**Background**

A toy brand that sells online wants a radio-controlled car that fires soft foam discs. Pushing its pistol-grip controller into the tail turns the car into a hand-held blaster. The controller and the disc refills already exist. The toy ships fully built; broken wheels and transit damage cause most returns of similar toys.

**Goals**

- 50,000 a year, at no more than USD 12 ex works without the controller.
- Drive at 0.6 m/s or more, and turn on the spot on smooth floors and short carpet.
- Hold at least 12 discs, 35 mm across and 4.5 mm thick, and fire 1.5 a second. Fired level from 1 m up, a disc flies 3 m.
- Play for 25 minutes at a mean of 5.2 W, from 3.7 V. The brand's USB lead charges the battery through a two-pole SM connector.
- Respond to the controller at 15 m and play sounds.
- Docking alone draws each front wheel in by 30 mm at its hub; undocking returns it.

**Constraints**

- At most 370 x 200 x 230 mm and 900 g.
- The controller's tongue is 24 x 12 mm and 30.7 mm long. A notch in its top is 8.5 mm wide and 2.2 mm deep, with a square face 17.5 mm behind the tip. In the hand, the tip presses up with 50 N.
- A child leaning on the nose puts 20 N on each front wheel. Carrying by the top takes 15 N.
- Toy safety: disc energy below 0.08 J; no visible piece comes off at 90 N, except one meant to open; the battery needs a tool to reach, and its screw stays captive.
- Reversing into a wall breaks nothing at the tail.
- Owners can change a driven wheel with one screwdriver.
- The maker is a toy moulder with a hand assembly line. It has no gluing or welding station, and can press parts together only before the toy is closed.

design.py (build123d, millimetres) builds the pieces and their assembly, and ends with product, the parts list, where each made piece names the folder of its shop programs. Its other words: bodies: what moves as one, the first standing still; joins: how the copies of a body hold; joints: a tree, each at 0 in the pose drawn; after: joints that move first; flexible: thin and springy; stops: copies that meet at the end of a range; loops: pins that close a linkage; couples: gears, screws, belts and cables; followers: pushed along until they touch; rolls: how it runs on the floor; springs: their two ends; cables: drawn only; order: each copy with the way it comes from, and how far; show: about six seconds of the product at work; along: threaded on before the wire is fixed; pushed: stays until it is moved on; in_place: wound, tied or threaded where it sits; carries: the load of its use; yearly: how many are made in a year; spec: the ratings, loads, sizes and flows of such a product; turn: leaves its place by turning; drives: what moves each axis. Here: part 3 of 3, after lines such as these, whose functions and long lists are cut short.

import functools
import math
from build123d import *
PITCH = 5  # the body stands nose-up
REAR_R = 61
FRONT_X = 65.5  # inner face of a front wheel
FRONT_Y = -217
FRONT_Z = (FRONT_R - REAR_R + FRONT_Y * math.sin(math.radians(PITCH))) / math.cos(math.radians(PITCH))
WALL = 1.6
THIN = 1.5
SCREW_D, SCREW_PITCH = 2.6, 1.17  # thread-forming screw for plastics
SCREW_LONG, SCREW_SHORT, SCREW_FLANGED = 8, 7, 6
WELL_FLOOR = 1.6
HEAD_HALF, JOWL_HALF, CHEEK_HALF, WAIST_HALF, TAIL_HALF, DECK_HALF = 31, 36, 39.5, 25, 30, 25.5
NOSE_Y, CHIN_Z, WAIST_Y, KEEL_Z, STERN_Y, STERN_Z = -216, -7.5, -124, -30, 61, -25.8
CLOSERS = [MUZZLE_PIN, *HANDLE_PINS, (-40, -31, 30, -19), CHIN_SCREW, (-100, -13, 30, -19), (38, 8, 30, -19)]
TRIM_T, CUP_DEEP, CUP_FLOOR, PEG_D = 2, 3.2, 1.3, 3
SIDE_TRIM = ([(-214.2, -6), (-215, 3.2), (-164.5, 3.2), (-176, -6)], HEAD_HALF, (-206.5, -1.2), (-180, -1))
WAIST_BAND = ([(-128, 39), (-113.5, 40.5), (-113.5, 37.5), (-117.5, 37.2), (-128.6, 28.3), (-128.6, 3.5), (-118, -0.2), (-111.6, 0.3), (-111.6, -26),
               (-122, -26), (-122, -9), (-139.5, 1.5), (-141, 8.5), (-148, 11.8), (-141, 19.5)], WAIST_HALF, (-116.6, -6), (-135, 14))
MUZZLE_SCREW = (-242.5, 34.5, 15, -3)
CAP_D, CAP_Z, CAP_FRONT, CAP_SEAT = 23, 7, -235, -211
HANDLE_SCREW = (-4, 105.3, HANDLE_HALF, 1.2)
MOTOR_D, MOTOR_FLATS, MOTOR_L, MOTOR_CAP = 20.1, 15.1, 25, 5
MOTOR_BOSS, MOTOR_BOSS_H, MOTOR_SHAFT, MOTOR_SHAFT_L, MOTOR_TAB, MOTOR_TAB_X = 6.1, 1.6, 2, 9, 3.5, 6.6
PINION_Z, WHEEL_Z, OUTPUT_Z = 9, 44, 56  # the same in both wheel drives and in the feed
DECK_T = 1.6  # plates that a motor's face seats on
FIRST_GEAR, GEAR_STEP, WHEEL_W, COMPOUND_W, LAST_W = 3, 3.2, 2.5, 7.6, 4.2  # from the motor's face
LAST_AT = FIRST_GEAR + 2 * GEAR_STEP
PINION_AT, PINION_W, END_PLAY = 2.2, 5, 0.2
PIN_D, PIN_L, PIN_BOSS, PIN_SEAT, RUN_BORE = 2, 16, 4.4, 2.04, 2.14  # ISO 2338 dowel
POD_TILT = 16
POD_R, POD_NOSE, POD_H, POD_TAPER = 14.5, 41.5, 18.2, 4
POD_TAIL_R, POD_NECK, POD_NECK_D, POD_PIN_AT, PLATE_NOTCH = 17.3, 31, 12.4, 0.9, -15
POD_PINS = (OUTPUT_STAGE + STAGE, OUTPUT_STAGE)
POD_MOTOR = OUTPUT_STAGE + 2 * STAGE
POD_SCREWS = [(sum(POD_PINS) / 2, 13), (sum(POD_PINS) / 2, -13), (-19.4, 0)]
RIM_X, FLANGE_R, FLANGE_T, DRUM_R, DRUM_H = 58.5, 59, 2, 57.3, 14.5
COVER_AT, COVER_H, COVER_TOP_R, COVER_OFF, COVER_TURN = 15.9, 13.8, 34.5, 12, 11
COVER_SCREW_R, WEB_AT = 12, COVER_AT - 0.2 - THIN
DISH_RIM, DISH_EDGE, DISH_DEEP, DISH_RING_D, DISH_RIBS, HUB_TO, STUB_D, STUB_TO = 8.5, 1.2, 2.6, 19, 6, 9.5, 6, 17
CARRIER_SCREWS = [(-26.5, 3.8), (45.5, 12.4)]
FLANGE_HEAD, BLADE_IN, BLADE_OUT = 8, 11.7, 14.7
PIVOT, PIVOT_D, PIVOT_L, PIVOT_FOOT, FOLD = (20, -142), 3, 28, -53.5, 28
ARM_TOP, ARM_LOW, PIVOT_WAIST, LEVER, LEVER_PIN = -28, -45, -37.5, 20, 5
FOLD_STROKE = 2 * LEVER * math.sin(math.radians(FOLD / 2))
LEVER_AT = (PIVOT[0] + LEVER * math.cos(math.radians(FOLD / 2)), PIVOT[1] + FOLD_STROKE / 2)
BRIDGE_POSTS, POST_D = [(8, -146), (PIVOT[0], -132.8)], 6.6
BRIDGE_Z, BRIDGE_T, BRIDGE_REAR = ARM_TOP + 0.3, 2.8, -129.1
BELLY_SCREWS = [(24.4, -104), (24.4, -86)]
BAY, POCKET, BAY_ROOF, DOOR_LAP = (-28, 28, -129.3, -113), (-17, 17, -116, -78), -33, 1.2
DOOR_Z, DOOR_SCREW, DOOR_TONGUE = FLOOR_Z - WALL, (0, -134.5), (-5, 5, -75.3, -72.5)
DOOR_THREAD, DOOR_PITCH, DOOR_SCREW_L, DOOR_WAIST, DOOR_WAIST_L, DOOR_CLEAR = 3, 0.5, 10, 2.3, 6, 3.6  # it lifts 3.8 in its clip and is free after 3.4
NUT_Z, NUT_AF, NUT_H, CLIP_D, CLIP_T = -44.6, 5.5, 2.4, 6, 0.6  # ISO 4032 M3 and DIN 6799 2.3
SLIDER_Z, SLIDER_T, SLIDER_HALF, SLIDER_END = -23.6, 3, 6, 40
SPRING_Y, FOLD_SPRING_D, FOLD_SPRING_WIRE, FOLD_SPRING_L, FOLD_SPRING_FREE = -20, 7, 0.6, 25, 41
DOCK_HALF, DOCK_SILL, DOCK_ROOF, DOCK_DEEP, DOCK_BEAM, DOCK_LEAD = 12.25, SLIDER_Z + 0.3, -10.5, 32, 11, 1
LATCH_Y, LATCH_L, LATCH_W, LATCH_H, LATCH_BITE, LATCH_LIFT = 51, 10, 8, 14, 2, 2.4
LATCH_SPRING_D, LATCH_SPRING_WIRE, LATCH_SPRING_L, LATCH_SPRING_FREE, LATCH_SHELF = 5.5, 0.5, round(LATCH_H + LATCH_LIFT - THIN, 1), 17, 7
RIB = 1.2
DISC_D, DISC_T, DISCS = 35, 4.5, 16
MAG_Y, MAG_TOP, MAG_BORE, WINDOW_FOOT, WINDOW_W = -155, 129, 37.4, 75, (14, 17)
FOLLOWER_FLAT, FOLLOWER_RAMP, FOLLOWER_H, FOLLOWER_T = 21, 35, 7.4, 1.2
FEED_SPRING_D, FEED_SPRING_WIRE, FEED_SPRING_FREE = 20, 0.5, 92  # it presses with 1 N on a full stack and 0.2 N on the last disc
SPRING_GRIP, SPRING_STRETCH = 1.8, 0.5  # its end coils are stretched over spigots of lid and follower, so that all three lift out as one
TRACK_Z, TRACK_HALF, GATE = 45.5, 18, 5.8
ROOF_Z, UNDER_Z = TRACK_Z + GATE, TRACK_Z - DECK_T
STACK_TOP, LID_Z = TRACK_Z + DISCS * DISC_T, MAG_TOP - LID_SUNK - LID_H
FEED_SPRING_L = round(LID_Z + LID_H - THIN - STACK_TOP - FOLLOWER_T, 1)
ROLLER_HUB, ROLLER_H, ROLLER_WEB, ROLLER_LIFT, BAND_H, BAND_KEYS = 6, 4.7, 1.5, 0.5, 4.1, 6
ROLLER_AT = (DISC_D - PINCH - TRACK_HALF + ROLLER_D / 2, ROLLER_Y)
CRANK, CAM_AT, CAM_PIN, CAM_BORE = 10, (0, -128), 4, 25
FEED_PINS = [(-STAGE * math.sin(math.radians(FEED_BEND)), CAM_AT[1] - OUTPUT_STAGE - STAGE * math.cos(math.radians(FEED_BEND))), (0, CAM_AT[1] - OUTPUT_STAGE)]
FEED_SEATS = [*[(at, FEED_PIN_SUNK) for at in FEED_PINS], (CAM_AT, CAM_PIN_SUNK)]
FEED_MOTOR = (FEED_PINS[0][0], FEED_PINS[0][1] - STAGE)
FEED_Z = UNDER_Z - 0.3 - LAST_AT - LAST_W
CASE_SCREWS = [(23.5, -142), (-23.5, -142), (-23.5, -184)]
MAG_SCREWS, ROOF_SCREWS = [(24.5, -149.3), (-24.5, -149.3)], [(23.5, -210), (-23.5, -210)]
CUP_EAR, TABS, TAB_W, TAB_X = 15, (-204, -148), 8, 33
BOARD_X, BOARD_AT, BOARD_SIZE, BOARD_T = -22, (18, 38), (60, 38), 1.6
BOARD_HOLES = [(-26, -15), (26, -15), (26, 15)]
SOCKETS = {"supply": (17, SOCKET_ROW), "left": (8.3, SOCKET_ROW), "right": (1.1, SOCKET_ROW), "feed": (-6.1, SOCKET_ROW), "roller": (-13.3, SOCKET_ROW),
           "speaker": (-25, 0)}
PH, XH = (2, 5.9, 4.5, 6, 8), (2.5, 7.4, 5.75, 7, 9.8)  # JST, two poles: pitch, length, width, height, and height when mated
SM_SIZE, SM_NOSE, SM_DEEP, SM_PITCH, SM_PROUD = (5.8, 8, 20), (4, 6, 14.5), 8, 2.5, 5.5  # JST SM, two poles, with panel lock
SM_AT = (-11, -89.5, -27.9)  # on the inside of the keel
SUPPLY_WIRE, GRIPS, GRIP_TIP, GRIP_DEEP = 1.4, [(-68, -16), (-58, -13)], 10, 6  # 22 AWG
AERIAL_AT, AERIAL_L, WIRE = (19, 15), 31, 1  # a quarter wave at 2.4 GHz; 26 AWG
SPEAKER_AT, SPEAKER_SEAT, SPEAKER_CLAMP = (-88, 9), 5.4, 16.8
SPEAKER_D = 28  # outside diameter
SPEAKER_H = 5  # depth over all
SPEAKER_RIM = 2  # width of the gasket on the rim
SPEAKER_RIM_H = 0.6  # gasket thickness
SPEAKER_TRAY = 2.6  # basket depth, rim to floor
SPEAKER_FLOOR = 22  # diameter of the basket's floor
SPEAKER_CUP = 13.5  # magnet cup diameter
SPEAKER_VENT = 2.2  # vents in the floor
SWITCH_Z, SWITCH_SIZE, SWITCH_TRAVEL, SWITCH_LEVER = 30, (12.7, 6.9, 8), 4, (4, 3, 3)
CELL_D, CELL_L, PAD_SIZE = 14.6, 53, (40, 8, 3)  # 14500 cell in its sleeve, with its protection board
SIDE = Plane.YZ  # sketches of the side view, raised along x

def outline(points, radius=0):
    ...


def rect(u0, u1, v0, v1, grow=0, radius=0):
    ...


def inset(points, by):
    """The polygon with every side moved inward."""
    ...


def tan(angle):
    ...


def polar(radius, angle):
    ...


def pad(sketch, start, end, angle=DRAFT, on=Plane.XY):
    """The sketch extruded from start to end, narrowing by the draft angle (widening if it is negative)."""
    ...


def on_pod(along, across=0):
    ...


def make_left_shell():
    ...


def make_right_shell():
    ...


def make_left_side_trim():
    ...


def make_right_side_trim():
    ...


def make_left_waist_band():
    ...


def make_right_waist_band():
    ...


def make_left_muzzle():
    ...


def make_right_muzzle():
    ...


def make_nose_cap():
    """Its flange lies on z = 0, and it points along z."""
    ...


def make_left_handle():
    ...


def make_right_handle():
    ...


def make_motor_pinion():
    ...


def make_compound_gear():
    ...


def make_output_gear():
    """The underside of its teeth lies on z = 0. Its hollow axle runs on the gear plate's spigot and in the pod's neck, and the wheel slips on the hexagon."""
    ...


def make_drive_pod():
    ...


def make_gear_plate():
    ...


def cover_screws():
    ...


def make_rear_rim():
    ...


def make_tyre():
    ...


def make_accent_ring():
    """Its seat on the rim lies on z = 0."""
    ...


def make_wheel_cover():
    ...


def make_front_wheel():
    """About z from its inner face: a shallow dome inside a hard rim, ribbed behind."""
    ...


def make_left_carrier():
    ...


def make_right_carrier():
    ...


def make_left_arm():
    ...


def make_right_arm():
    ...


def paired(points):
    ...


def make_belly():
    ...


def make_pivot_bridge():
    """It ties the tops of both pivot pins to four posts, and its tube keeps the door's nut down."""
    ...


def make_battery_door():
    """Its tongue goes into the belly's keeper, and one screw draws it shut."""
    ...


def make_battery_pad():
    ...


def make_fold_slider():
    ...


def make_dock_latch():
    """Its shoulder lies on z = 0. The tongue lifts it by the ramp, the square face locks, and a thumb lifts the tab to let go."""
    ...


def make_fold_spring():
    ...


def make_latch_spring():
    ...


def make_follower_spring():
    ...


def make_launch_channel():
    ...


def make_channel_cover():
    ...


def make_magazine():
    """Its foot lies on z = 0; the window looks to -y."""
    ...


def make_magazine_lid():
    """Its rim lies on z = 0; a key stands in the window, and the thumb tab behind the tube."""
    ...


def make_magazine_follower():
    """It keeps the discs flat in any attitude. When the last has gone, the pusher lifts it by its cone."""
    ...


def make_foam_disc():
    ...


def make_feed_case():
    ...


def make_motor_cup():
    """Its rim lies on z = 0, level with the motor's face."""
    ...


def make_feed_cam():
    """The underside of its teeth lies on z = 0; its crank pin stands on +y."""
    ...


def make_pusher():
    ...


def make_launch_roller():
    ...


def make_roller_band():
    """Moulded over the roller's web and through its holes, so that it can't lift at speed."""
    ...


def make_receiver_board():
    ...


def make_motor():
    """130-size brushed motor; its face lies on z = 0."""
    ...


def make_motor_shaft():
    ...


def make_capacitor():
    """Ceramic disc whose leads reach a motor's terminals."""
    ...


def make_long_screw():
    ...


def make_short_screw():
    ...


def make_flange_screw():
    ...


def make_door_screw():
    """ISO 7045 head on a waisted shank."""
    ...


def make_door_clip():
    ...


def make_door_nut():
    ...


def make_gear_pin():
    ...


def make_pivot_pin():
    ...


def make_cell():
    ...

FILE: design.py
def make_speaker_basket():
    a, b, g = SPEAKER_D / 2 - SPEAKER_RIM - 0.8, SPEAKER_FLOOR / 2, -SPEAKER_RIM_H
    with BuildPart() as basket:
        with BuildSketch(Plane.XZ):  # 0.5 mm sheet, pressed to a tray with a flat rim
            with BuildLine():
                Polyline((0, -SPEAKER_TRAY), (b, -SPEAKER_TRAY), (a, g), (SPEAKER_D / 2, g), (SPEAKER_D / 2, g - 0.5), (a + 0.5, g - 0.5),
                         (b + 0.4, -SPEAKER_TRAY - 0.5), (0, -SPEAKER_TRAY - 0.5), close=True)
            make_face()
        revolve(axis=Axis.Z)
        with PolarLocations((SPEAKER_CUP + SPEAKER_FLOOR) / 4, 6):
            Cylinder(SPEAKER_VENT / 2, 100, mode=Mode.SUBTRACT)
        with Locations((0, 0, -SPEAKER_H)):
            Cylinder(SPEAKER_CUP / 2, SPEAKER_H - SPEAKER_TRAY, align=(Align.CENTER, Align.CENTER, Align.MIN))  # the magnet in its cup
        fillet(basket.edges().group_by(Axis.Z)[0], 0.5)
    return basket.part


def make_speaker_cone():
    a, g, c = SPEAKER_D / 2 - SPEAKER_RIM, -SPEAKER_RIM_H, SPEAKER_CUP * 0.36
    roll, low = 0.07 * SPEAKER_D, -SPEAKER_TRAY + 0.6
    with BuildPart() as cone:
        with BuildSketch(Plane.XZ):  # rim, roll, cone and dome: one curve drawn twice, 0.25 mm apart
            with BuildLine():
                for up in (0, 0.25):
                    Line((a - 0.02, g + up), (a - 0.8, g + up))
                    ThreePointArc((a - 0.8, g + up), (a - 0.8 - roll / 2, g + up + 0.1 * roll), (a - 0.8 - roll, g + up))
                    Line((a - 0.8 - roll, g + up), (c, low + up))
                    ThreePointArc((c, low + up), (c / 2, low + up + 0.19 * c), (0, low + up + 0.25 * c))
                Line((a - 0.02, g), (a - 0.02, g + 0.25))
                Line((0, low + 0.25 * c), (0, low + 0.25 * c + 0.25))
            make_face()
        revolve(axis=Axis.Z)
    return cone.part


def make_speaker_gasket():
    with BuildPart() as gasket:
        Cylinder(SPEAKER_D / 2, SPEAKER_RIM_H, align=(Align.CENTER, Align.CENTER, Align.MAX))
        Cylinder(SPEAKER_D / 2 - SPEAKER_RIM, SPEAKER_RIM_H, align=(Align.CENTER, Align.CENTER, Align.MAX), mode=Mode.SUBTRACT)
    return gasket.part


def make_speaker_terminals():
    wide = (SPEAKER_FLOOR - SPEAKER_CUP) / 2 - 0.6
    with BuildPart() as terminals:
        with Locations((0, -(SPEAKER_FLOOR + SPEAKER_CUP) / 4, -SPEAKER_TRAY - 0.5)):
            Box(SPEAKER_CUP * 0.38, wide, 0.6, align=(Align.CENTER, Align.CENTER, Align.MAX))
        with Locations(*[(way * SPEAKER_CUP * 0.1, -(SPEAKER_FLOOR + SPEAKER_CUP) / 4, -SPEAKER_TRAY - 1.1) for way in (-1, 1)]):
            Cylinder(min(wide, SPEAKER_CUP * 0.2) * 0.4, 0.2, align=(Align.CENTER, Align.CENTER, Align.MAX))  # solder
    return terminals.part


def make_aerial():
    with BuildPart() as lead:
        Cylinder(WIRE / 2, AERIAL_L, align=(Align.CENTER, Align.CENTER, Align.MIN))
    return lead.part


def make_switch_body():
    long, wide, high = SWITCH_SIZE
    with BuildPart() as body:
        with Locations((0, 0, high / 2)):
            Box(long, wide, high)
        with Locations((0, 0, high)):
            Box(SWITCH_LEVER[0] + SWITCH_TRAVEL + 0.2, SWITCH_LEVER[1] + 0.2, 2, mode=Mode.SUBTRACT)
        with Locations(*[(x, 0, -1.2) for x in (-4.7, 0, 4.7)]):
            Box(1.2, 0.4, 4)
    return body.part


def make_switch_lever():
    with BuildPart() as lever:
        with Locations((-SWITCH_TRAVEL / 2, 0, SWITCH_SIZE[2] - 0.95)):
            Box(*SWITCH_LEVER[:2], SWITCH_LEVER[2] + 0.95, align=(Align.CENTER, Align.CENTER, Align.MIN))
    return lever.part


def board_socket(series):
    """It stands on z = 0."""
    _, long, wide, high, _ = series
    with BuildPart() as socket:
        extrude(rect(-long / 2, long / 2, -wide / 2, wide / 2), high, dir=(0, 0, 1))
        extrude(Pos(0, 0, high) * rect(-long / 2, long / 2, -wide / 2, wide / 2, -0.55), high - 1.3, dir=(0, 0, -1), mode=Mode.SUBTRACT)
        extrude(Pos(0, 0, high) * rect(-0.6, 0.6, wide / 2 - 0.65, wide / 2), 4, dir=(0, 0, -1), mode=Mode.SUBTRACT)  # key
    return socket.part


def board_plug(series):
    """As it sits in its socket."""
    _, long, wide, high, mated = series
    with BuildPart() as plug:
        extrude(Pos(0, 0, 1.3) * rect(-long / 2, long / 2, -wide / 2, wide / 2, -0.53), high - 1.1, dir=(0, 0, 1))
        extrude(Pos(0, 0, high + 0.2) * rect(0.05 - long / 2, long / 2 - 0.05, -wide / 2, wide / 2), mated - high - 0.2, dir=(0, 0, 1))
        extrude(Pos(0, 0, high - 3.8) * rect(-0.5, 0.5, wide / 2 - 0.65, wide / 2 - 0.05), 4, dir=(0, 0, 1))
    return plug.part


def make_socket():
    return board_socket(PH)


def make_supply_socket():
    return board_socket(XH)


def make_supply_plug():
    return board_plug(XH)


def sm_nose(grow):
    wide, long, _ = SM_NOSE
    return outline(inset([(-wide / 2, -long / 2), (wide / 2, -long / 2), (wide / 2, long / 2 - 0.7), (wide / 2 - 0.7, long / 2), (-wide / 2, long / 2)], -grow))


def make_bay_socket():
    """Its flange lies on z = 0 and its mouth looks down; two barbs lock it in the keel. The cut corner keys the plug."""
    (wide, long, high), catch = SM_SIZE, -WALL - 0.3
    with BuildPart() as socket:
        add(pad(rect(-wide / 2, wide / 2, -long / 2, long / 2, radius=0.4), -SM_PROUD, high - SM_PROUD, 0))
        add(pad(rect(-wide / 2, wide / 2, -long / 2 - 1.5, long / 2 + 1.5), 0, RIB, 0))
        add([pad(outline([(way * (long / 2 - 0.1), catch), (way * (long / 2 + 0.6), catch), (way * (long / 2 - 0.1), catch - 3)]), -1.5, 1.5, 0, SIDE)
             for way in (1, -1)])
        add(pad(sm_nose(0), -SM_PROUD, SM_DEEP - SM_PROUD, 0), mode=Mode.SUBTRACT)
    return socket.part


def make_battery_plug():
    """As it sits in the bay's socket."""
    (wide, long, _), nose = SM_SIZE, SM_DEEP - SM_PROUD
    with BuildPart() as plug:
        add(pad(sm_nose(0.02), nose, -SM_PROUD - 0.2, 0))
        add(pad(rect(-wide / 2, wide / 2, -long / 2, long / 2, radius=0.4), -SM_PROUD - 0.2, nose - SM_NOSE[2], 0))
    return plug.part


def make_plug():
    return board_plug(PH)


# ---------------------------------------------------------------- places
BODY = Pos(0, 0, REAR_R) * Rot(-PITCH, 0, 0)
HANDS = (1, -1)
UP, DOWN, AFT, AHEAD = (0, 0, 1), (0, 0, -1), (0, 1, 0), (0, -1, 0)


def out(hand):
    return hand, 0, 0


def stand(origin, z_dir=UP, x_dir=None):
    return BODY * Plane(origin=origin, x_dir=x_dir, z_dir=z_dir).location


def point(*place):
    return [round(v, 3) for v in (BODY * Pos(*place)).position]


def heading(way, length=1):
    return [round(v * length, 5) for v in Vector(way).normalized().rotate(Axis.X, -PITCH)]


def mesh(at, teeth, mate_at, mate_teeth, mate_turn):
    """How far a gear is turned so that its teeth stand in its mate's gaps."""
    line = math.degrees(math.atan2(at[1] - mate_at[1], at[0] - mate_at[0]))
    return line + 180 + 180 / teeth - (mate_turn - line) * mate_teeth / teeth


def train(seat_place, last_at, pins, motor_at, last_turn=0):
    """Places of the first and second compound gear and the motor's pinion."""
    second = mesh(pins[1], PINION_Z, last_at, OUTPUT_Z, last_turn)
    first = mesh(pins[0], PINION_Z, pins[1], WHEEL_Z, second)
    pinion = mesh(motor_at, PINION_Z, pins[0], WHEEL_Z, first)
    return [seat_place * Pos(*at, z) * Rot(0, 0, turn)
            for at, z, turn in ((pins[0], FIRST_GEAR, first), (pins[1], FIRST_GEAR + GEAR_STEP, second), (motor_at, PINION_AT, pinion))]


PODS = [stand((hand * TAIL_HALF, 0, 0), out(hand), (0, *on_pod(1))) for hand in HANDS]
FEED = BODY * Pos(0, 0, FEED_Z)
AXLE_TURNS = [hand * (COVER_TURN + POD_TILT - 180) for hand in HANDS]
TRAINS = [*[train(pod, (0, 0), [(s, 0) for s in POD_PINS], (POD_MOTOR, 0), turn) for pod, turn in zip(PODS, AXLE_TURNS)],
          train(FEED, CAM_AT, FEED_PINS, FEED_MOTOR)]
MOTORS = [*[pod * Pos(POD_MOTOR, 0) * Rot(0, 0, 90) for pod in PODS], FEED * Pos(*FEED_MOTOR), BODY * Pos(*ROLLER_AT, UNDER_Z) * Rot(0, 0, 90)]
WHEELS = [stand((hand * RIM_X, 0, 0), out(hand), (0, *polar(1, COVER_TURN))) for hand in HANDS]
DISHES = [stand((hand * FRONT_X, FRONT_Y, FRONT_Z), out(hand), AFT) for hand in HANDS]
BOARD = stand((BOARD_X, *BOARD_AT), out(1), AFT)
SWITCH_Y = STERN_Y - WALL - SWITCH_SIZE[2] - 0.2
SWITCH = stand((0, SWITCH_Y, SWITCH_Z), AFT, UP)
SPEAKER_X = WALL + SPEAKER_SEAT - TAIL_HALF
SPEAKER = stand((SPEAKER_X, *SPEAKER_AT), out(-1), DOWN)
CELL_AT = (0, (BAY[2] + BAY[3]) / 2, BAY_ROOF - CELL_D / 2)
SUPPLY_PLACE, *CONNECTORS = [BOARD * Pos(*at, BOARD_T) for at in SOCKETS.values()]
LATCH_Z, SPRING_Z = DOCK_ROOF + RIB, SLIDER_Z + SLIDER_T / 2

if __name__ == "__main__":
    long_screw, short_screw, gear_pin, pivot_pin, disc = make_long_screw(), make_short_screw(), make_gear_pin(), make_pivot_pin(), make_foam_disc()
    motor, motor_shaft, capacitor, motor_cup = make_motor(), make_motor_shaft(), make_capacitor(), make_motor_cup()
    pod, gear_plate, output_gear, compound_gear, pinion = make_drive_pod(), make_gear_plate(), make_output_gear(), make_compound_gear(), make_motor_pinion()
    rim, tyre, ring, cover, dish = make_rear_rim(), make_tyre(), make_accent_ring(), make_wheel_cover(), make_front_wheel()
    flange_screw, socket, plug = make_flange_screw(), make_socket(), make_plug()
    assembly = Compound(children=[
        BODY * make_right_shell(),  # Right shell-1
        BODY * make_left_shell(),  # Left shell-1
        *[stand((meet + WELL_FLOOR, y, z), out(1)) * long_screw for y, z, _, meet in [*CLOSERS, MUZZLE_SCREW, HANDLE_SCREW]],  # Shell screw
        BODY * make_left_muzzle(),  # Left muzzle-1
        BODY * make_right_muzzle(),  # Right muzzle-1
        BODY * make_left_handle(),  # Left handle-1
        BODY * make_right_handle(),  # Right handle-1
        stand((0, CAP_SEAT, CAP_Z), AHEAD, out(1)) * make_nose_cap(),  # Nose cap-1
        BODY * make_left_side_trim(),  # Left side trim-1
        BODY * make_right_side_trim(),  # Right side trim-1
        BODY * make_left_waist_band(),  # Left waist band-1
        BODY * make_right_waist_band(),  # Right waist band-1
        *[stand((hand * (x + TRIM_T - CUP_DEEP), *at), out(hand)) * long_screw for hand in HANDS for _, x, at, _ in (SIDE_TRIM, WAIST_BAND)],  # Trim screw
        *[place * motor for place in MOTORS],  # Motor
        *[place * motor_shaft for place in MOTORS],  # Motor shaft
        *[place * Pos(0, 0, 0.3 - MOTOR_L - MOTOR_TAB) * capacitor for place in MOTORS],  # Capacitor
        *[places[2] * pinion for places in TRAINS],  # Motor pinion
        *[place * compound_gear for places in TRAINS for place in places[:2]],  # Compound gear

        *[place * Pos(s, 0, POD_PIN_AT) * gear_pin for place in PODS for s in POD_PINS],  # Gear pin
        *[FEED * Pos(*at, -sunk) * gear_pin for at, sunk in FEED_SEATS],  # Gear pin
        *[place * pod for place in PODS],  # Drive pod
        *[place * gear_plate for place in PODS],  # Gear plate
        *[place * Pos(0, 0, LAST_AT) * Rot(0, 0, turn) * output_gear for place, turn in zip(PODS, AXLE_TURNS)],  # Output gear
        *[place * Pos(*at, -WALL) * Rot(180, 0, 0) * long_screw for place in PODS for at in POD_SCREWS],  # Pod screw
        *[place * rim for place in WHEELS],  # Rear rim
        *[place * tyre for place in WHEELS],  # Tyre
        *[place * Pos(0, 0, DRUM_H) * ring for place in WHEELS],  # Accent ring
        *[place * Pos(0, 0, COVER_AT) * cover for place in WHEELS],  # Wheel cover
        *[place * Pos(*at, WEB_AT) * Rot(180, 0, 0) * long_screw for place in WHEELS for at in cover_screws()],  # Wheel screw
        *[place * Pos(0, 0, WEB_AT + THIN) * long_screw for place in WHEELS],  # Axle screw
        BODY * make_launch_channel(),  # Launch channel-1
        BODY * make_feed_case(),  # Feed case-1
        FEED * Pos(*CAM_AT, LAST_AT) * make_feed_cam(),  # Feed cam-1
        BODY * make_pusher(),  # Pusher-1
        *[place * motor_cup for place in MOTORS[2:]],  # Motor cup
        *[place * Pos(way * CUP_EAR, 0, -DECK_T) * Rot(180, 0, 0) * long_screw for place in MOTORS[2:] for way in HANDS],  # Cup screw
        *[stand((*at, UNDER_Z - DECK_T), DOWN) * long_screw for at in CASE_SCREWS],  # Case screw
        stand((*ROLLER_AT, TRACK_Z + ROLLER_LIFT)) * make_launch_roller(),  # Launch roller-1
        stand((*ROLLER_AT, TRACK_Z + ROLLER_LIFT)) * make_roller_band(),  # Roller band-1
        BODY * make_channel_cover(),  # Channel cover-1
        BODY * Pos(0, MAG_Y, ROOF_Z + DECK_T) * make_magazine(),  # Magazine-1
        *[stand((*at, ROOF_Z + DECK_T)) * long_screw for at in ROOF_SCREWS],  # Roof screw
        *[stand((*at, ROOF_Z + DECK_T + THIN)) * long_screw for at in MAG_SCREWS],  # Roof screw
        *[stand((0, MAG_Y, TRACK_Z + k * DISC_T)) * disc for k in range(DISCS)],  # Foam disc
        BODY * Pos(0, MAG_Y, STACK_TOP) * make_magazine_follower(),  # Magazine follower-1
        stand((0, MAG_Y, STACK_TOP + FOLLOWER_T)) * make_follower_spring(),  # Follower spring-1
        BODY * Pos(0, MAG_Y, LID_Z) * make_magazine_lid(),  # Magazine lid-1
        BODY * make_belly(),  # Belly-1
        *[stand((hand * x, y, KEEL_Z + 0.7 - WELL_FLOOR), DOWN) * long_screw for hand in HANDS for x, y in BELLY_SCREWS],  # Belly screw
        BODY * make_left_arm(),  # Left arm-1
        BODY * make_right_arm(),  # Right arm-1
        *[stand((hand * PIVOT[0], PIVOT[1], PIVOT_FOOT)) * pivot_pin for hand in HANDS],  # Pivot pin
        BODY * make_pivot_bridge(),  # Pivot bridge-1
        *[stand((*at, BRIDGE_Z + DECK_T)) * long_screw for at in paired(BRIDGE_POSTS)],  # Bridge screw
        BODY * Pos(FRONT_X, FRONT_Y, FRONT_Z) * make_left_carrier(),  # Left carrier-1
        BODY * Pos(-FRONT_X, FRONT_Y, FRONT_Z) * make_right_carrier(),  # Right carrier-1
        *[stand((hand * (FRONT_X + BLADE_OUT + WELL_FLOOR), FRONT_Y + u, FRONT_Z + v), out(hand)) * short_screw for hand in HANDS for u, v in CARRIER_SCREWS],  # Carrier screw
        *[place * dish for place in DISHES],  # Front wheel
        *[place * Pos(0, 0, STUB_TO) * flange_screw for place in DISHES],  # Hub screw
        BODY * make_fold_slider(),  # Fold slider-1
        stand((0, SPRING_Y, SPRING_Z), AFT) * make_fold_spring(),  # Fold spring-1
        BODY * Pos(0, LATCH_Y, LATCH_Z) * make_dock_latch(),  # Dock latch-1
        stand((0, LATCH_Y, LATCH_Z + THIN)) * make_latch_spring(),  # Latch spring-1
        stand(CELL_AT, out(1)) * make_cell(),  # Battery-1
        BODY * Pos(*CELL_AT[:2], DOOR_Z) * make_battery_pad(),  # Battery pad-1
        BODY * make_battery_door(),  # Battery door-1
        stand((*DOOR_SCREW, DOOR_Z - DECK_T), DOWN) * make_door_screw(),  # Door screw-1
        stand((*DOOR_SCREW, DOOR_Z), UP, AFT) * make_door_clip(),  # Door clip-1
        BODY * Pos(*DOOR_SCREW, NUT_Z) * make_door_nut(),  # Door nut-1
        BOARD * make_receiver_board(),  # Receiver board-1
        *[BOARD * Pos(*at, BOARD_T) * short_screw for at in BOARD_HOLES],  # Board screw
        BOARD * Pos(*AERIAL_AT, BOARD_T) * make_aerial(),  # Aerial-1
        *[place * socket for place in CONNECTORS],  # Socket
        *[place * plug for place in CONNECTORS],  # Plug
        SUPPLY_PLACE * make_supply_socket(),  # Supply socket-1
        SUPPLY_PLACE * make_supply_plug(),  # Supply plug-1
        BODY * Pos(*SM_AT) * make_bay_socket(),  # Bay socket-1
        BODY * Pos(*SM_AT) * make_battery_plug(),  # Battery plug-1
        SPEAKER * make_speaker_basket(),  # Speaker basket-1
        SPEAKER * make_speaker_cone(),  # Speaker cone-1
        SPEAKER * make_speaker_gasket(),  # Speaker gasket-1
        SPEAKER * make_speaker_terminals(),  # Speaker terminals-1
        *[stand((SPEAKER_X + 1.1, SPEAKER_AT[0], SPEAKER_AT[1] + way * SPEAKER_CLAMP), out(1)) * flange_screw for way in HANDS],  # Speaker screw
        SWITCH * make_switch_body(),  # Power switch-1
        SWITCH * make_switch_lever(),  # Switch lever-1
    ])


# ---------------------------------------------------------------- product
GREEN, BLACK, GREY, NATURAL = "#76dc05 plastic", "#141416 plastic", "#4b4947 plastic", "#f0eee6 plastic"
POM = "acetal (POM)"
RATIO = (WHEEL_Z / PINION_Z) ** 2 * OUTPUT_Z / PINION_Z
MOTOR_RATED, MOTOR_RPM, GEARING = 0.0009, 18000, 0.8  # N m, speed under that load, efficiency of three stages
BRIDGE_STALL, SWITCH_STALL = 0.0023, 0.003  # N m that a motor gives at standstill, behind a bridge or a MOSFET, its fuse and the cell
MOTOR_NAME = "small brushed DC motor 130, 3.7 V, 22000 rpm"  # the fast winding: 1 ohm, 1.5 mN m/A, 0.24 A without load
SWITCH_NAME = "slide switch SPDT, 12.7 x 6.9, 4 mm travel, lever 3, 3 A"
SPEAKER_NAME = "small loudspeaker 28 x 5, 32 ohm, 0.25 W"
SHOT = 240  # the disc's way through the barrel and into the air


def made(material, finish, *names, **more):
    return {name: {"folder": name.lower().replace(" ", "_"), "material": material, "finish": finish, **more} for name in names}


def special_screw(name, grams, d, pitch, neck, length):
    return {"bought": name, "material": "steel", "finish": "zinc steel", "grams": grams,
            "threads": [{"male": True, "d": d, "pitch": pitch, "from": [0, 0, -neck], "to": [0, 0, -length]}]}


def copies(name, *numbers):
    return [f"{name}-{n}" for n in numbers]


def hinge(name, place, on="frame", **more):
    return {"name": name, "type": "hinge", "on": on, "moves": name, "at": [round(v, 3) for v in place.position],
            "axis": [round(v, 5) for v in place.z_axis.direction], **more}


def slide(name, at, way, travel, **more):
    return {"name": name, "type": "slide", "on": "frame", "moves": name, "at": point(*at), "axis": heading(way), "range": [0, travel], **more}


def gearing(name, k, last, last_copy):
    """The three meshes of train k, from its output back to its motor."""
    first, second = f"Compound gear-{2 * k + 1}", f"Compound gear-{2 * k + 2}"
    return [{"follows": f"{name} second gear", "drive": last, "ratio": -OUTPUT_Z / PINION_Z, "between": [second, last_copy]},
            {"follows": f"{name} first gear", "drive": f"{name} second gear", "ratio": -WHEEL_Z / PINION_Z, "between": [first, second]},
            {"follows": f"{name} rotor", "drive": f"{name} first gear", "ratio": -WHEEL_Z / PINION_Z, "between": [f"Motor pinion-{k + 1}", first]}]


def drive(joint, k, ratio, stall):
    gain = ratio * GEARING if ratio > 1 else 1
    return {"joint": joint, "by": [f"Motor-{k}", f"Motor shaft-{k}"], "rated": round(MOTOR_RATED * gain, 4), "peak": round(stall * gain, 4),
            "speed": round(MOTOR_RPM * 6 / ratio), "brake": False}


def put(names, way=None, travel=0):
    return {"put": [names] if isinstance(names, str) else names, **({"from": heading(way), "travel": travel} if way else {})}


def motor_group(k):
    """A motor with its capacitor and what is pressed on its shaft."""
    way = [out(1), out(-1), UP, UP][k - 1]
    return {"group": f"motor {k}", "steps": [put([f"Motor-{k}", f"Motor shaft-{k}"]), put(f"Capacitor-{k}", [-v for v in way], 8),
                                             *([put(f"Motor pinion-{k}", way, 10)] if k < 4 else [])]}


def drive_group(k):
    inward = out(-HANDS[k - 1])
    return {"group": f"drive {k}", "steps": [put(f"Drive pod-{k}"), put(f"Output gear-{k}", inward, 50), put(copies("Gear pin", 2 * k - 1, 2 * k), inward, 20),
                                             put(f"Compound gear-{2 * k}", inward, 20), put(f"Compound gear-{2 * k - 1}", inward, 20),
                                             put(f"Gear plate-{k}", inward, 20), put(f"@motor {k}", inward, 15)]}


def wheel_group(k):
    outward = out(HANDS[k - 1])
    return {"group": f"wheel {k}", "steps": [put(f"Rear rim-{k}"), put(f"Tyre-{k}", outward, 20), put(f"Accent ring-{k}", outward, 10),
                                             put(f"Wheel cover-{k}", outward, 10), put(copies("Wheel screw", 3 * k - 2, 3 * k - 1, 3 * k), out(-HANDS[k - 1]), 25)]}


def arm_group(k, side):
    outward = out(HANDS[k - 1])
    return {"group": f"arm {k}", "steps": [put(f"{side} arm-1"), put(f"{side} carrier-1", outward, 15), put(copies("Carrier screw", 2 * k - 1, 2 * k), outward, 12),
                                           put(f"Front wheel-{k}", out(-HANDS[k - 1]), 20), put(f"Hub screw-{k}", outward, 15)]}


def wire(colour, start, *points, end, d=WIRE):
    """A lead from one terminal to another: start and end are a place and a direction, and it runs smoothly through the points between."""
    spots = [start[0], *points, end[0]]
    ways = [start[1], *[(Vector(b) - Vector(p)).normalized() + (Vector(p) - Vector(a)).normalized() for a, p, b in zip(spots, spots[1:], spots[2:])], end[1]]
    return {"d": d, "finish": f"{colour} pvc", "through": [["frame", point(*spot), heading(AFT if spot[1:] in GRIPS else way)] for spot, way in zip(spots, ways)]}


def pole(name, way):
    (u, v), (pitch, *_, mated) = SOCKETS[name], XH if name == "supply" else PH
    return (BOARD_X + BOARD_T + mated, BOARD_AT[0] + u + way * pitch / 2, BOARD_AT[1] + v), out(1)


def gripped(deep):
    return [(-GRIP_TIP - deep, y, z) for y, z in GRIPS]


def terminal(k, way):
    return tuple((BODY.inverse() * MOTORS[k] * Pos(way * MOTOR_TAB_X, 0, -MOTOR_L - MOTOR_TAB)).position)


def bay_pole(way, z):
    return SM_AT[0], SM_AT[1] + way * SM_PITCH / 2, SM_AT[2] - SM_PROUD + z


def cell_pole(way):
    return (SM_AT[0] + way * SM_PITCH, CELL_AT[1] + CELL_D / 2, CELL_AT[2]), AFT


def switch_pin(z):
    return 0, SWITCH_Y - 3.2, SWITCH_Z + z


TRAIN_NAMES = ("left", "right", "feed")
BOARD_SOCKETS, BOARD_PLUGS = [[f"Supply {name.lower()}-1", *copies(name, *range(1, len(CONNECTORS) + 1))] for name in ("Socket", "Plug")]

product = {
    "name": "Radio-controlled toy car with foam disc launcher",
    "yearly": 50000,
    "pieces": {
        **made("ABS", GREEN, "Left shell", "Right shell", "Nose cap", "Left carrier", "Right carrier", "Rear rim", "Accent ring"),
        **made(POM, GREEN, "Front wheel"),  # it skids sideways in every turn, and runs straight in its carrier
        **made("ABS", GREY, "Left muzzle", "Right muzzle", "Left handle", "Right handle", "Left side trim", "Right side trim", "Left waist band",
               "Right waist band"),
        **made("ABS", BLACK, "Magazine", "Magazine lid", "Magazine follower", "Belly", "Left arm", "Right arm", "Pivot bridge", "Battery door", "Wheel cover",
               "Launch channel", "Channel cover", "Feed case", "Motor cup", "Drive pod", "Gear plate"),
        **made(POM, NATURAL, "Motor pinion", "Compound gear", "Output gear", "Feed cam", "Pusher", "Launch roller"),
        **made(POM, BLACK, "Fold slider", "Dock latch"),
        **made("TPE", "black rubber", "Tyre", "Roller band"),
        **made("foam", "#f2dc12 foam", "Foam disc"),
        **made("foam", "dark grey foam", "Battery pad"),
        **made("spring steel", "steel", "Fold spring", "Latch spring"),
        **made("FR4", "green", "Receiver board"),
        **{f"{use} screw": {"bought": f"TAPPING {SCREW_D}x{SCREW_LONG}"}
           for use in ("Shell", "Trim", "Pod", "Wheel", "Axle", "Cup", "Case", "Roof", "Belly", "Bridge")},
        **{f"{use} screw": {"bought": f"TAPPING {SCREW_D}x{SCREW_SHORT}"} for use in ("Carrier", "Board")},
        **{f"{use} screw": special_screw(f"flange head tapping screw {SCREW_D} x {SCREW_FLANGED}, head {FLANGE_HEAD}", 0.6, SCREW_D, -SCREW_PITCH, 0, SCREW_FLANGED)
           for use in ("Hub", "Speaker")},
        "Door screw": special_screw(f"captive pan head screw M{DOOR_THREAD} x {DOOR_SCREW_L}, waisted to {DOOR_WAIST}", 0.7,
                                    DOOR_THREAD, DOOR_PITCH, DOOR_WAIST_L, DOOR_SCREW_L),
        "Door clip": {"bought": f"DIN6799 {DOOR_WAIST}"},
        "Door nut": {"bought": f"ISO4032 M{DOOR_THREAD}"},
        "Follower spring": {"bought": f"compression spring, wire {FEED_SPRING_WIRE}, outside {FEED_SPRING_D - SPRING_STRETCH}, free length {FEED_SPRING_FREE}, "
                                      "8 active coils, 0.012 N/mm", "material": "spring steel", "finish": "steel", "grams": 0.94},
        "Gear pin": {"bought": f"ISO2338 {PIN_D}x{PIN_L}"},
        "Pivot pin": {"bought": f"ISO2338 {PIVOT_D}x{PIVOT_L}"},
        "Motor": {"bought": MOTOR_NAME, "material": "steel", "finish": "zinc steel", "grams": 16.6},
        "Motor shaft": {"bought": MOTOR_NAME, "material": "steel", "finish": "steel", "grams": 0.27},
        "Capacitor": {"bought": "ceramic disc capacitor 100 nF 50 V, motor suppression", "material": "ceramic", "finish": "#c8772a plastic", "grams": 0.1},
        "Battery": {"bought": "lithium-ion battery pack 14500, steel case, 3.7 V, 600 mAh, 10C, with protection board and its thermistor",
                    "material": "steel-cased lithium-ion cell in a sleeve", "finish": "blue plastic", "grams": 19},
        "Speaker basket": {"bought": SPEAKER_NAME, "material": "zinc steel", "finish": "zinc steel", "grams": 5.2},
        "Speaker cone": {"bought": SPEAKER_NAME, "material": "paper or polyester film", "finish": "black", "grams": 0.16, "flexible": True},
        "Speaker gasket": {"bought": SPEAKER_NAME, "material": "grey board", "finish": "grey", "grams": 0.08},
        "Speaker terminals": {"bought": SPEAKER_NAME, "material": "epoxy board with solder pads", "finish": "green", "grams": 0.03},
        "Power switch": {"bought": SWITCH_NAME, "material": "zinc steel", "finish": "zinc steel", "grams": 1.54},
        "Switch lever": {"bought": SWITCH_NAME, "material": "pom", "finish": "black plastic", "grams": 0.3},
        "Aerial": {"bought": f"solid hook-up wire, 26 AWG, PVC, cut to {AERIAL_L}", "material": "copper", "finish": "white plastic", "grams": 0.06},
        "Socket": {"bought": "JST PH connector socket, 2 poles, 2 A", "material": "PA66", "finish": "white plastic", "grams": 0.15},
        "Plug": {"bought": "JST PHR-2 connector plug, 2 poles, 2 A", "material": "PA66", "finish": "white plastic", "grams": 0.15},
        "Supply socket": {"bought": "JST XH connector socket, 2 poles, 3 A", "material": "PA66", "finish": "white plastic", "grams": 0.25},
        "Supply plug": {"bought": "JST XHP-2 connector plug, 2 poles, 3 A", "material": "PA66", "finish": "white plastic", "grams": 0.25},
        "Bay socket": {"bought": "JST SM connector socket with panel lock, 2 poles, 3 A", "material": "PA66", "finish": "black plastic", "grams": 0.6},
        "Battery plug": {"bought": "JST SM connector plug, 2 poles, 3 A", "material": "PA66", "finish": "black plastic", "grams": 0.4},
    },
    "bodies": {
        "frame": ["Right shell-1"],
        **{f"{side} wheel": [*[f"{name}-{k}" for name in ("Output gear", "Axle screw", "Rear rim", "Tyre", "Accent ring", "Wheel cover")],
                             *copies("Wheel screw", 3 * k - 2, 3 * k - 1, 3 * k)]
           for k, side in ((1, "left"), (2, "right"))},
        **{f"{name} first gear": copies("Compound gear", 2 * k + 1) for k, name in enumerate(TRAIN_NAMES)},
        **{f"{name} second gear": copies("Compound gear", 2 * k + 2) for k, name in enumerate(TRAIN_NAMES)},
        **{f"{name} rotor": [f"Motor shaft-{k + 1}", f"Motor pinion-{k + 1}"] for k, name in enumerate(TRAIN_NAMES)},
        "feed cam": ["Feed cam-1"],
        "pusher": ["Pusher-1"],
        "roller": ["Motor shaft-4", "Launch roller-1", "Roller band-1"],
        "shot": ["Foam disc-1"],
        "stack": [*copies("Foam disc", *range(2, DISCS + 1)), "Magazine follower-1"],
        "left arm": ["Left arm-1", "Left carrier-1", *copies("Carrier screw", 1, 2)],
        "right arm": ["Right arm-1", "Right carrier-1", *copies("Carrier screw", 3, 4)],
        "left front wheel": ["Front wheel-1", "Hub screw-1"],
        "right front wheel": ["Front wheel-2", "Hub screw-2"],
        "fold": ["Fold slider-1"],
        "latch": ["Dock latch-1"],
        "power": ["Switch lever-1"],
    },
    "joins": [
        *[[f"Motor pinion-{k}", f"Motor shaft-{k}", "press"] for k in (1, 2, 3)],
        ["Launch roller-1", "Motor shaft-4", "press"],
        ["Roller band-1", "Launch roller-1", "overmould"],
        *[[f"Capacitor-{k}", f"Motor-{k}", "solder"] for k in (1, 2, 3, 4)],
        *[[f"Tyre-{k}", f"Rear rim-{k}", "press"] for k in (1, 2)],  # stretched on, keyed, and shut in by flange and ring
        # the dowels are a light press that may come out as a slip fit, and blind seats shut them in at both ends
        *[[pin, "Feed case-1", "press"] for pin in copies("Gear pin", 5, 6, 7)],
        *[[pin, "Belly-1", "press"] for pin in copies("Pivot pin", 1, 2)],
        *[[socket, "Receiver board-1", "solder"] for socket in BOARD_SOCKETS],
        # plugs are held by their contacts and a detent
        *[[plug, socket, "press"] for plug, socket in zip([*BOARD_PLUGS, "Battery plug-1"], [*BOARD_SOCKETS, "Bay socket-1"])],
        ["Bay socket-1", "Right shell-1", "snap"],
        ["Aerial-1", "Receiver board-1", "solder"],
        ["Battery pad-1", "Battery door-1", "glue"],  # self-adhesive
        ["Magazine lid-1", "Magazine-1", "snap"],  # its barbs are ramped both ways, so that a thumb lifts it
        *[[f"Foam disc-{k + 1}", f"Foam disc-{k}", "rests"] for k in range(2, DISCS)],
        ["Magazine follower-1", f"Foam disc-{DISCS}", "rests"],
    ],
    "joints": [
        hinge("left wheel", PODS[0] * Pos(0, 0, POD_H)),
        hinge("right wheel", PODS[1] * Pos(0, 0, POD_H)),
        *[hinge(f"{name} {part}", place) for name, places in zip(TRAIN_NAMES, TRAINS) for part, place in zip(("first gear", "second gear", "rotor"), places)],
        hinge("feed cam", FEED * Pos(*CAM_AT, LAST_AT)),
        slide("pusher", (0, CAM_AT[1], TRACK_Z + 2), AHEAD, 2 * CRANK),
        hinge("roller", MOTORS[3] * Pos(0, 0, PINION_AT)),
        # the pusher brings the disc to the roller, which throws it; it spins and flies free
        slide("shot", (0, MAG_Y, TRACK_Z + 2), AHEAD, SHOT, comes_out=True),
        # the discs are loose, and the follower brings them down one by one
        {**slide("stack", (0, MAG_Y, MAG_TOP - 20), DOWN, DISC_T), "after": {"shot": SHOT}},
        hinge("left arm", stand((*PIVOT, ARM_LOW), DOWN), range=[0, FOLD]),
        hinge("right arm", stand((-PIVOT[0], PIVOT[1], ARM_LOW), UP), range=[0, FOLD]),
        hinge("left front wheel", DISHES[0] * Pos(0, 0, BLADE_OUT), "left arm"),
        hinge("right front wheel", DISHES[1] * Pos(0, 0, BLADE_OUT), "right arm"),
        # the controller's tongue works these two, and a thumb frees the latch; the controller is left out
        slide("fold", (0, SPRING_Y, SPRING_Z), AHEAD, FOLD_STROKE),
        slide("latch", (0, LATCH_Y, LATCH_Z + THIN), UP, LATCH_LIFT),
        slide("power", (0, STERN_Y - WALL, SWITCH_Z), UP, SWITCH_TRAVEL, holds_by=["Switch lever-1", "Power switch-1"]),
    ],
    "stops": [
        {"joint": "left arm", "at": 0, "between": ["Left arm-1", "Belly-1"]},
        {"joint": "right arm", "at": 0, "between": ["Right arm-1", "Belly-1"]},
        {"joint": "left arm", "at": FOLD, "between": ["Left arm-1", "Belly-1"]},
        {"joint": "right arm", "at": FOLD, "between": ["Right arm-1", "Belly-1"]},
        {"joint": "fold", "at": 0, "between": ["Fold slider-1", "Left shell-1"]},
        {"joint": "fold", "at": FOLD_STROKE, "between": ["Fold slider-1", "Left shell-1"]},
        {"joint": "latch", "at": 0, "between": ["Dock latch-1", "Left shell-1"]},
        {"joint": "latch", "at": LATCH_LIFT, "between": ["Dock latch-1", "Right shell-1"]},
    ],
    "loops": [
        {"type": "slot", "between": ["pusher", "feed cam"], "at": point(0, CAM_AT[1] + CRANK, TRACK_Z + 2), "axis": heading(UP), "along": [1, 0, 0]},
        *[{"type": "slot", "between": ["fold", f"{side} arm"], "at": point(hand * LEVER_AT[0], LEVER_AT[1], SPRING_Z), "axis": heading(UP), "along": [1, 0, 0]}
          for hand, side in zip(HANDS, ("left", "right"))],
    ],
    "couples": [*gearing("left", 0, "left wheel", "Output gear-1"), *gearing("right", 1, "right wheel", "Output gear-2"),
                *gearing("feed", 2, "feed cam", "Feed cam-1")],
    "followers": [{"joint": "shot", "between": ["Foam disc-1", "Pusher-1"], "pushed": True},
                  {"joint": "stack", "between": ["Foam disc-2", "Foam disc-1", "Pusher-1", "Launch channel-1"], "toward": 1}],
    "springs": [
        {"copy": "Fold spring-1", "from": ["frame", point(0, SPRING_Y, SPRING_Z)], "to": ["fold", point(0, SPRING_Y + FOLD_SPRING_L, SPRING_Z)]},
        {"copy": "Latch spring-1", "from": ["latch", point(0, LATCH_Y, LATCH_Z + THIN)], "to": ["frame", point(0, LATCH_Y, LATCH_Z + THIN + LATCH_SPRING_L)]},
        {"copy": "Follower spring-1", "from": ["stack", point(0, MAG_Y, STACK_TOP + FOLLOWER_T)],
         "to": ["frame", point(0, MAG_Y, STACK_TOP + FOLLOWER_T + FEED_SPRING_L)]},
    ],
    "rolls": {"along": [0, -1, 0], "wheels": [["left wheel", "Tyre-1"], ["right wheel", "Tyre-2"], ["left front wheel", "Front wheel-1"],
                                              ["right front wheel", "Front wheel-2"]]},
    "drives": [drive("left wheel", 1, RATIO, BRIDGE_STALL), drive("right wheel", 2, RATIO, BRIDGE_STALL),
               drive("feed cam", 3, RATIO, SWITCH_STALL), drive("roller", 4, 1, SWITCH_STALL)],
    # Rails. VBAT: the 3.7 V cell with its protection board, through the bay's plug and the slide switch to J1 and the 2 A resettable fuse F1;
    # 1.4 A mean, 3 A with both wheels held. The pack is unplugged to be charged from its USB lead. +3V0: regulator U2, 30 mA, for radio U4 and controller U3.
    # Left and right wheel motor: the bridges U1 and U5, 1.8 A each, through the 0.75 A resettable fuses F2 and F3, on J2 and J3;
    # a motor takes 0.6 to 0.75 A in a turn, and stalled 1.8 A, which trips its fuse.
    # LAUNCH: VBAT behind the 1 A resettable fuse F4, which a stalled motor's 2.3 A trips.
    # Feed motor: MOSFET Q1 on J4. Roller motor: MOSFET Q2 on J5, run from 0.4 s before the feed to 0.4 s after it.
    # Speaker: MOSFET Q3 on J6, at a duty of 40% at most. Aerial: a 31 mm wire on U4.
    # No brakes, encoders or sensors; the switch cuts everything.
    # U3 is to ramp each motor up, and to stop them all 0.5 s after the signal is lost; its program is left out
    "cables": [
        *[wire(colour, cell_pole(way), (SM_AT[0] + way * SM_PITCH, -104, -43), (SM_AT[0] + way * 1.5, -95 + way, -46 - way),
               end=(bay_pole(way, SM_DEEP - SM_NOSE[2]), UP), d=SUPPLY_WIRE) for colour, way in (("red", 1), ("black", -1))],
        wire("red", (bay_pole(1, SM_SIZE[2]), UP), (-11.5, -83, -7.5), (-12.4, -75, -13), *gripped(2.4), (-11, -35, -12), (-9, 5, 2), (-2, 36, 20),
             end=(switch_pin(-4.7), AFT), d=SUPPLY_WIRE),
        wire("black", (bay_pole(-1, SM_SIZE[2]), UP), (-13, -84, -5.5), (-14.4, -75, -13), *gripped(4.4), (-13.5, -35, -12), (-11.5, 5, 0), (-2, 27, 15),
             end=(pole("supply", -1)[0], out(-1)), d=SUPPLY_WIRE),
        wire("red", pole("supply", 1), (-4, 40, 27), end=(switch_pin(0), AFT), d=SUPPLY_WIRE),
        # each load has leads of its own colour. The left motor's are 150 long, and are plugged in while the left half still lies beside the right
        *[wire(colour, pole("left", way), (6, 27 + way, 26 + way), (19 + way, 30, 15), (22 + way, 22, -1), (20 + way, 4, -7), (14 + way, -9, 5), (8 + way, -12, 18),
               (2.5, -22, z), end=(terminal(0, -way), AHEAD)) for colour, way, z in (("red", 1, 19), ("black", -1, 6))],
        *[wire(colour, pole("right", way), (-0.6, 14, 29 + way), (-1.6, -8, z + 10), (-1.6, -26, z + 2), end=(terminal(1, way), AHEAD))
          for colour, way, z in (("orange", 1, 17), ("black", -1, 3))],
        *[wire(colour, pole("feed", way), (-6, 5 + way, 29 + way), (-6, -34, 28 + way), (-6, -95, 16 + way), (x, -148, 1.5), end=(terminal(2, way), AHEAD))
          for colour, way, x in (("yellow", 1, -1), ("black", -1, -13))],
        *[wire(colour, pole("roller", way), (-8, -2 + way, 28 + way), (-8, -34, 28 + way), (-3, -95, 19 + way), (10, -143, 11 + way), (19, y, 10.5),
               end=(terminal(3, way), (1, -1, 1)))
          for colour, way, y in (("green", 1, -160), ("black", -1, -173))],
        *[wire(colour, pole("speaker", way), (-8, -15 + way, 37 + way), (-11, -40, 32 + way), (-14, -70, 16 + way),
               end=((SPEAKER_X + 3.9, SPEAKER_AT[0] + 8.9, SPEAKER_AT[1] + 1.4 * way), out(-1)))
          for colour, way in (("white", 1), ("blue", -1))],
    ],
    "order": [
        *[motor_group(k) for k in (1, 2, 3, 4)],
        drive_group(1), drive_group(2),
        {"group": "roller", "steps": [put("Launch roller-1"), {"put": ["Roller band-1"], "in_place": "poured"}]},  # injection moulded over it
        {"group": "launcher", "steps": [
            put("Feed case-1"), put(copies("Gear pin", 5, 6, 7), UP, 20), put("Compound gear-5", UP, 20), put("Compound gear-6", UP, 20), put("Feed cam-1", UP, 20),
            put("Launch channel-1", UP, 20), put(copies("Case screw", 1, 2, 3), DOWN, 25), put(["@motor 3", "@motor 4"], DOWN, 30),
            put(copies("Motor cup", 1, 2), DOWN, 45), put(copies("Cup screw", 1, 2, 3, 4), DOWN, 40), put("@roller", UP, 12), put("Pusher-1", UP, 12),
            put("Channel cover-1", UP, 10), put("Magazine-1", UP, 10), put(copies("Roof screw", 1, 2, 3, 4), UP, 12)]},
        {"group": "muzzle", "steps": [put("Right muzzle-1"), put("Left muzzle-1", out(1), 15), put("Shell screw-8", out(1), 35)]},
        {"group": "handle", "steps": [put("Right handle-1"), put("Left handle-1", out(1), 15), put("Shell screw-9", out(1), 35)]},
        {"group": "left half", "steps": [put("Left shell-1"), put("@drive 1", out(1), 35), put(copies("Pod screw", 1, 2, 3), out(-1), 60)]},
        {"group": "board", "steps": [put("Receiver board-1"), put([*BOARD_SOCKETS, "Aerial-1"], out(1), 10)]},
        arm_group(1, "Left"), arm_group(2, "Right"),
        {"group": "chassis", "steps": [put("Belly-1"), put(copies("Pivot pin", 1, 2), UP, 30), put(["@arm 1", "@arm 2"], UP, 60), put("Door nut-1", UP, 25),
                                       put("Pivot bridge-1", UP, 20), put(copies("Bridge screw", 1, 2, 3, 4), UP, 12)]},
        wheel_group(1), wheel_group(2),
        {"group": "slider", "steps": [put("Fold slider-1"), put("Fold spring-1", UP, 10)]},
        {"group": "latch", "steps": [put("Dock latch-1"), put("Latch spring-1", UP, 15)]},
        {"group": "door", "steps": [put("Battery door-1"), put("Battery pad-1", UP, 6), put("Door screw-1", DOWN, 12), put("Door clip-1", AHEAD, 8)]},
        {"group": "plunger", "steps": [put("Magazine lid-1"), put("Follower spring-1", DOWN, 5), put("Magazine follower-1", DOWN, 10)]},
        put("Right shell-1"), put("@drive 2", out(-1), 35), put(copies("Pod screw", 4, 5, 6), out(1), 45),
        put([f"Speaker {part}-1" for part in ("basket", "cone", "gasket", "terminals")], out(1), 40), put(copies("Speaker screw", 1, 2), out(1), 40),
        put("@board", out(1), 40), put(copies("Board screw", 1, 2, 3), out(1), 40),
        # the supply's socket, switch and plug are one harness, which lies wholly in the right shell
        {"put": ["Bay socket-1"], "path": [heading(UP, SM_PROUD + 1), heading(out(1), 30)]}, put(["Power switch-1", "Switch lever-1"], out(1), 15),
        put("@latch", out(1), 20), put("@slider", out(1), 55), put("@launcher", out(1), 45), put("Nose cap-1", out(1), 25), put("@muzzle", out(1), 30),
        put("@handle", out(1), 25), put(BOARD_PLUGS, out(1), 30),
        put("@left half", out(1), 70), put(copies("Shell screw", *range(1, len(CLOSERS) + 1)), out(1), 65),
        put(["Left side trim-1", "Left waist band-1"], out(1), 20), put(copies("Trim screw", 1, 2), out(1), 20),
        put(["Right side trim-1", "Right waist band-1"], out(-1), 20), put(copies("Trim screw", 3, 4), out(-1), 20),
        put("@chassis", DOWN, 70), put(copies("Belly screw", 1, 2, 3, 4), DOWN, 35),
        put("@wheel 1", out(1), 20), put("Axle screw-1", out(1), 25), put("@wheel 2", out(-1), 20), put("Axle screw-2", out(-1), 25),
        put("Battery-1", DOWN, 20), put("Battery plug-1", DOWN, 25),
        # the tongue goes into its keeper first, and the door swings shut
        {"put": ["@door"], "turn": {"at": point(0, DOOR_TONGUE[2], NUT_Z), "axis": [1, 0, 0], "angle": 11}, "path": [heading((0, -1, -tan(11)), 5), heading(DOWN, 10)]},
        *[put(f"Foam disc-{k + 1}", UP, MAG_TOP + 2 - TRACK_Z - k * DISC_T) for k in range(DISCS)],
        put("@plunger", UP, 15),
    ],
    "show": [
        {"move": {"roll": 300}, "seconds": 2},
        {"move": {"fold": FOLD_STROKE}, "seconds": 1},
        {"move": {"fold": 0}, "seconds": 1},
        {"move": {"roller": 1440}, "seconds": 0.5, "steady": True},
        {"move": {"roller": 3600, "feed cam": 180}, "seconds": 0.75, "steady": True},
        {"move": {"roller": 5760, "feed cam": 360, "shot": SHOT}, "seconds": 0.75, "steady": True},
    ],
    "carries": [{"on": ["Left handle-1", "Right handle-1"], "newtons": 15}],
    "spec": {
        "size": [180, 330, 200],
        "grams": 700,
        "volts": 3.7, "watts": 5.2, "run_hours": 0.42, "use": "toy",
        "work": [{"drive": "feed cam", "by": "motor", "out": "pusher", "travel": 2 * CRANK, "newtons": 3, "rated": round(1000 * MOTOR_RATED * RATIO * GEARING)}],
        # held as a blaster, the car hangs on the controller's tongue, whose tip bears up on the dock's roof
        "loads": [*[{"on": f"{side} shell-1", "newtons": 25, "way": heading(UP), "at": point(hand * 10, STERN_Y - DOCK_DEEP + 2, DOCK_ROOF)}
                    for hand, side in zip(HANDS, ("Left", "Right"))],
                  # a child leans 4 kg on the nose, and the floor pushes back on each front wheel
                  *[{"on": f"Front wheel-{k + 1}", "newtons": 20, "way": [0, 0, 1], "at": [round(place.position.X + hand * DISH_EDGE, 1), round(place.position.Y, 1), 0]}
                    for k, (hand, place) in enumerate(zip(HANDS, DISHES))]],
    },
}
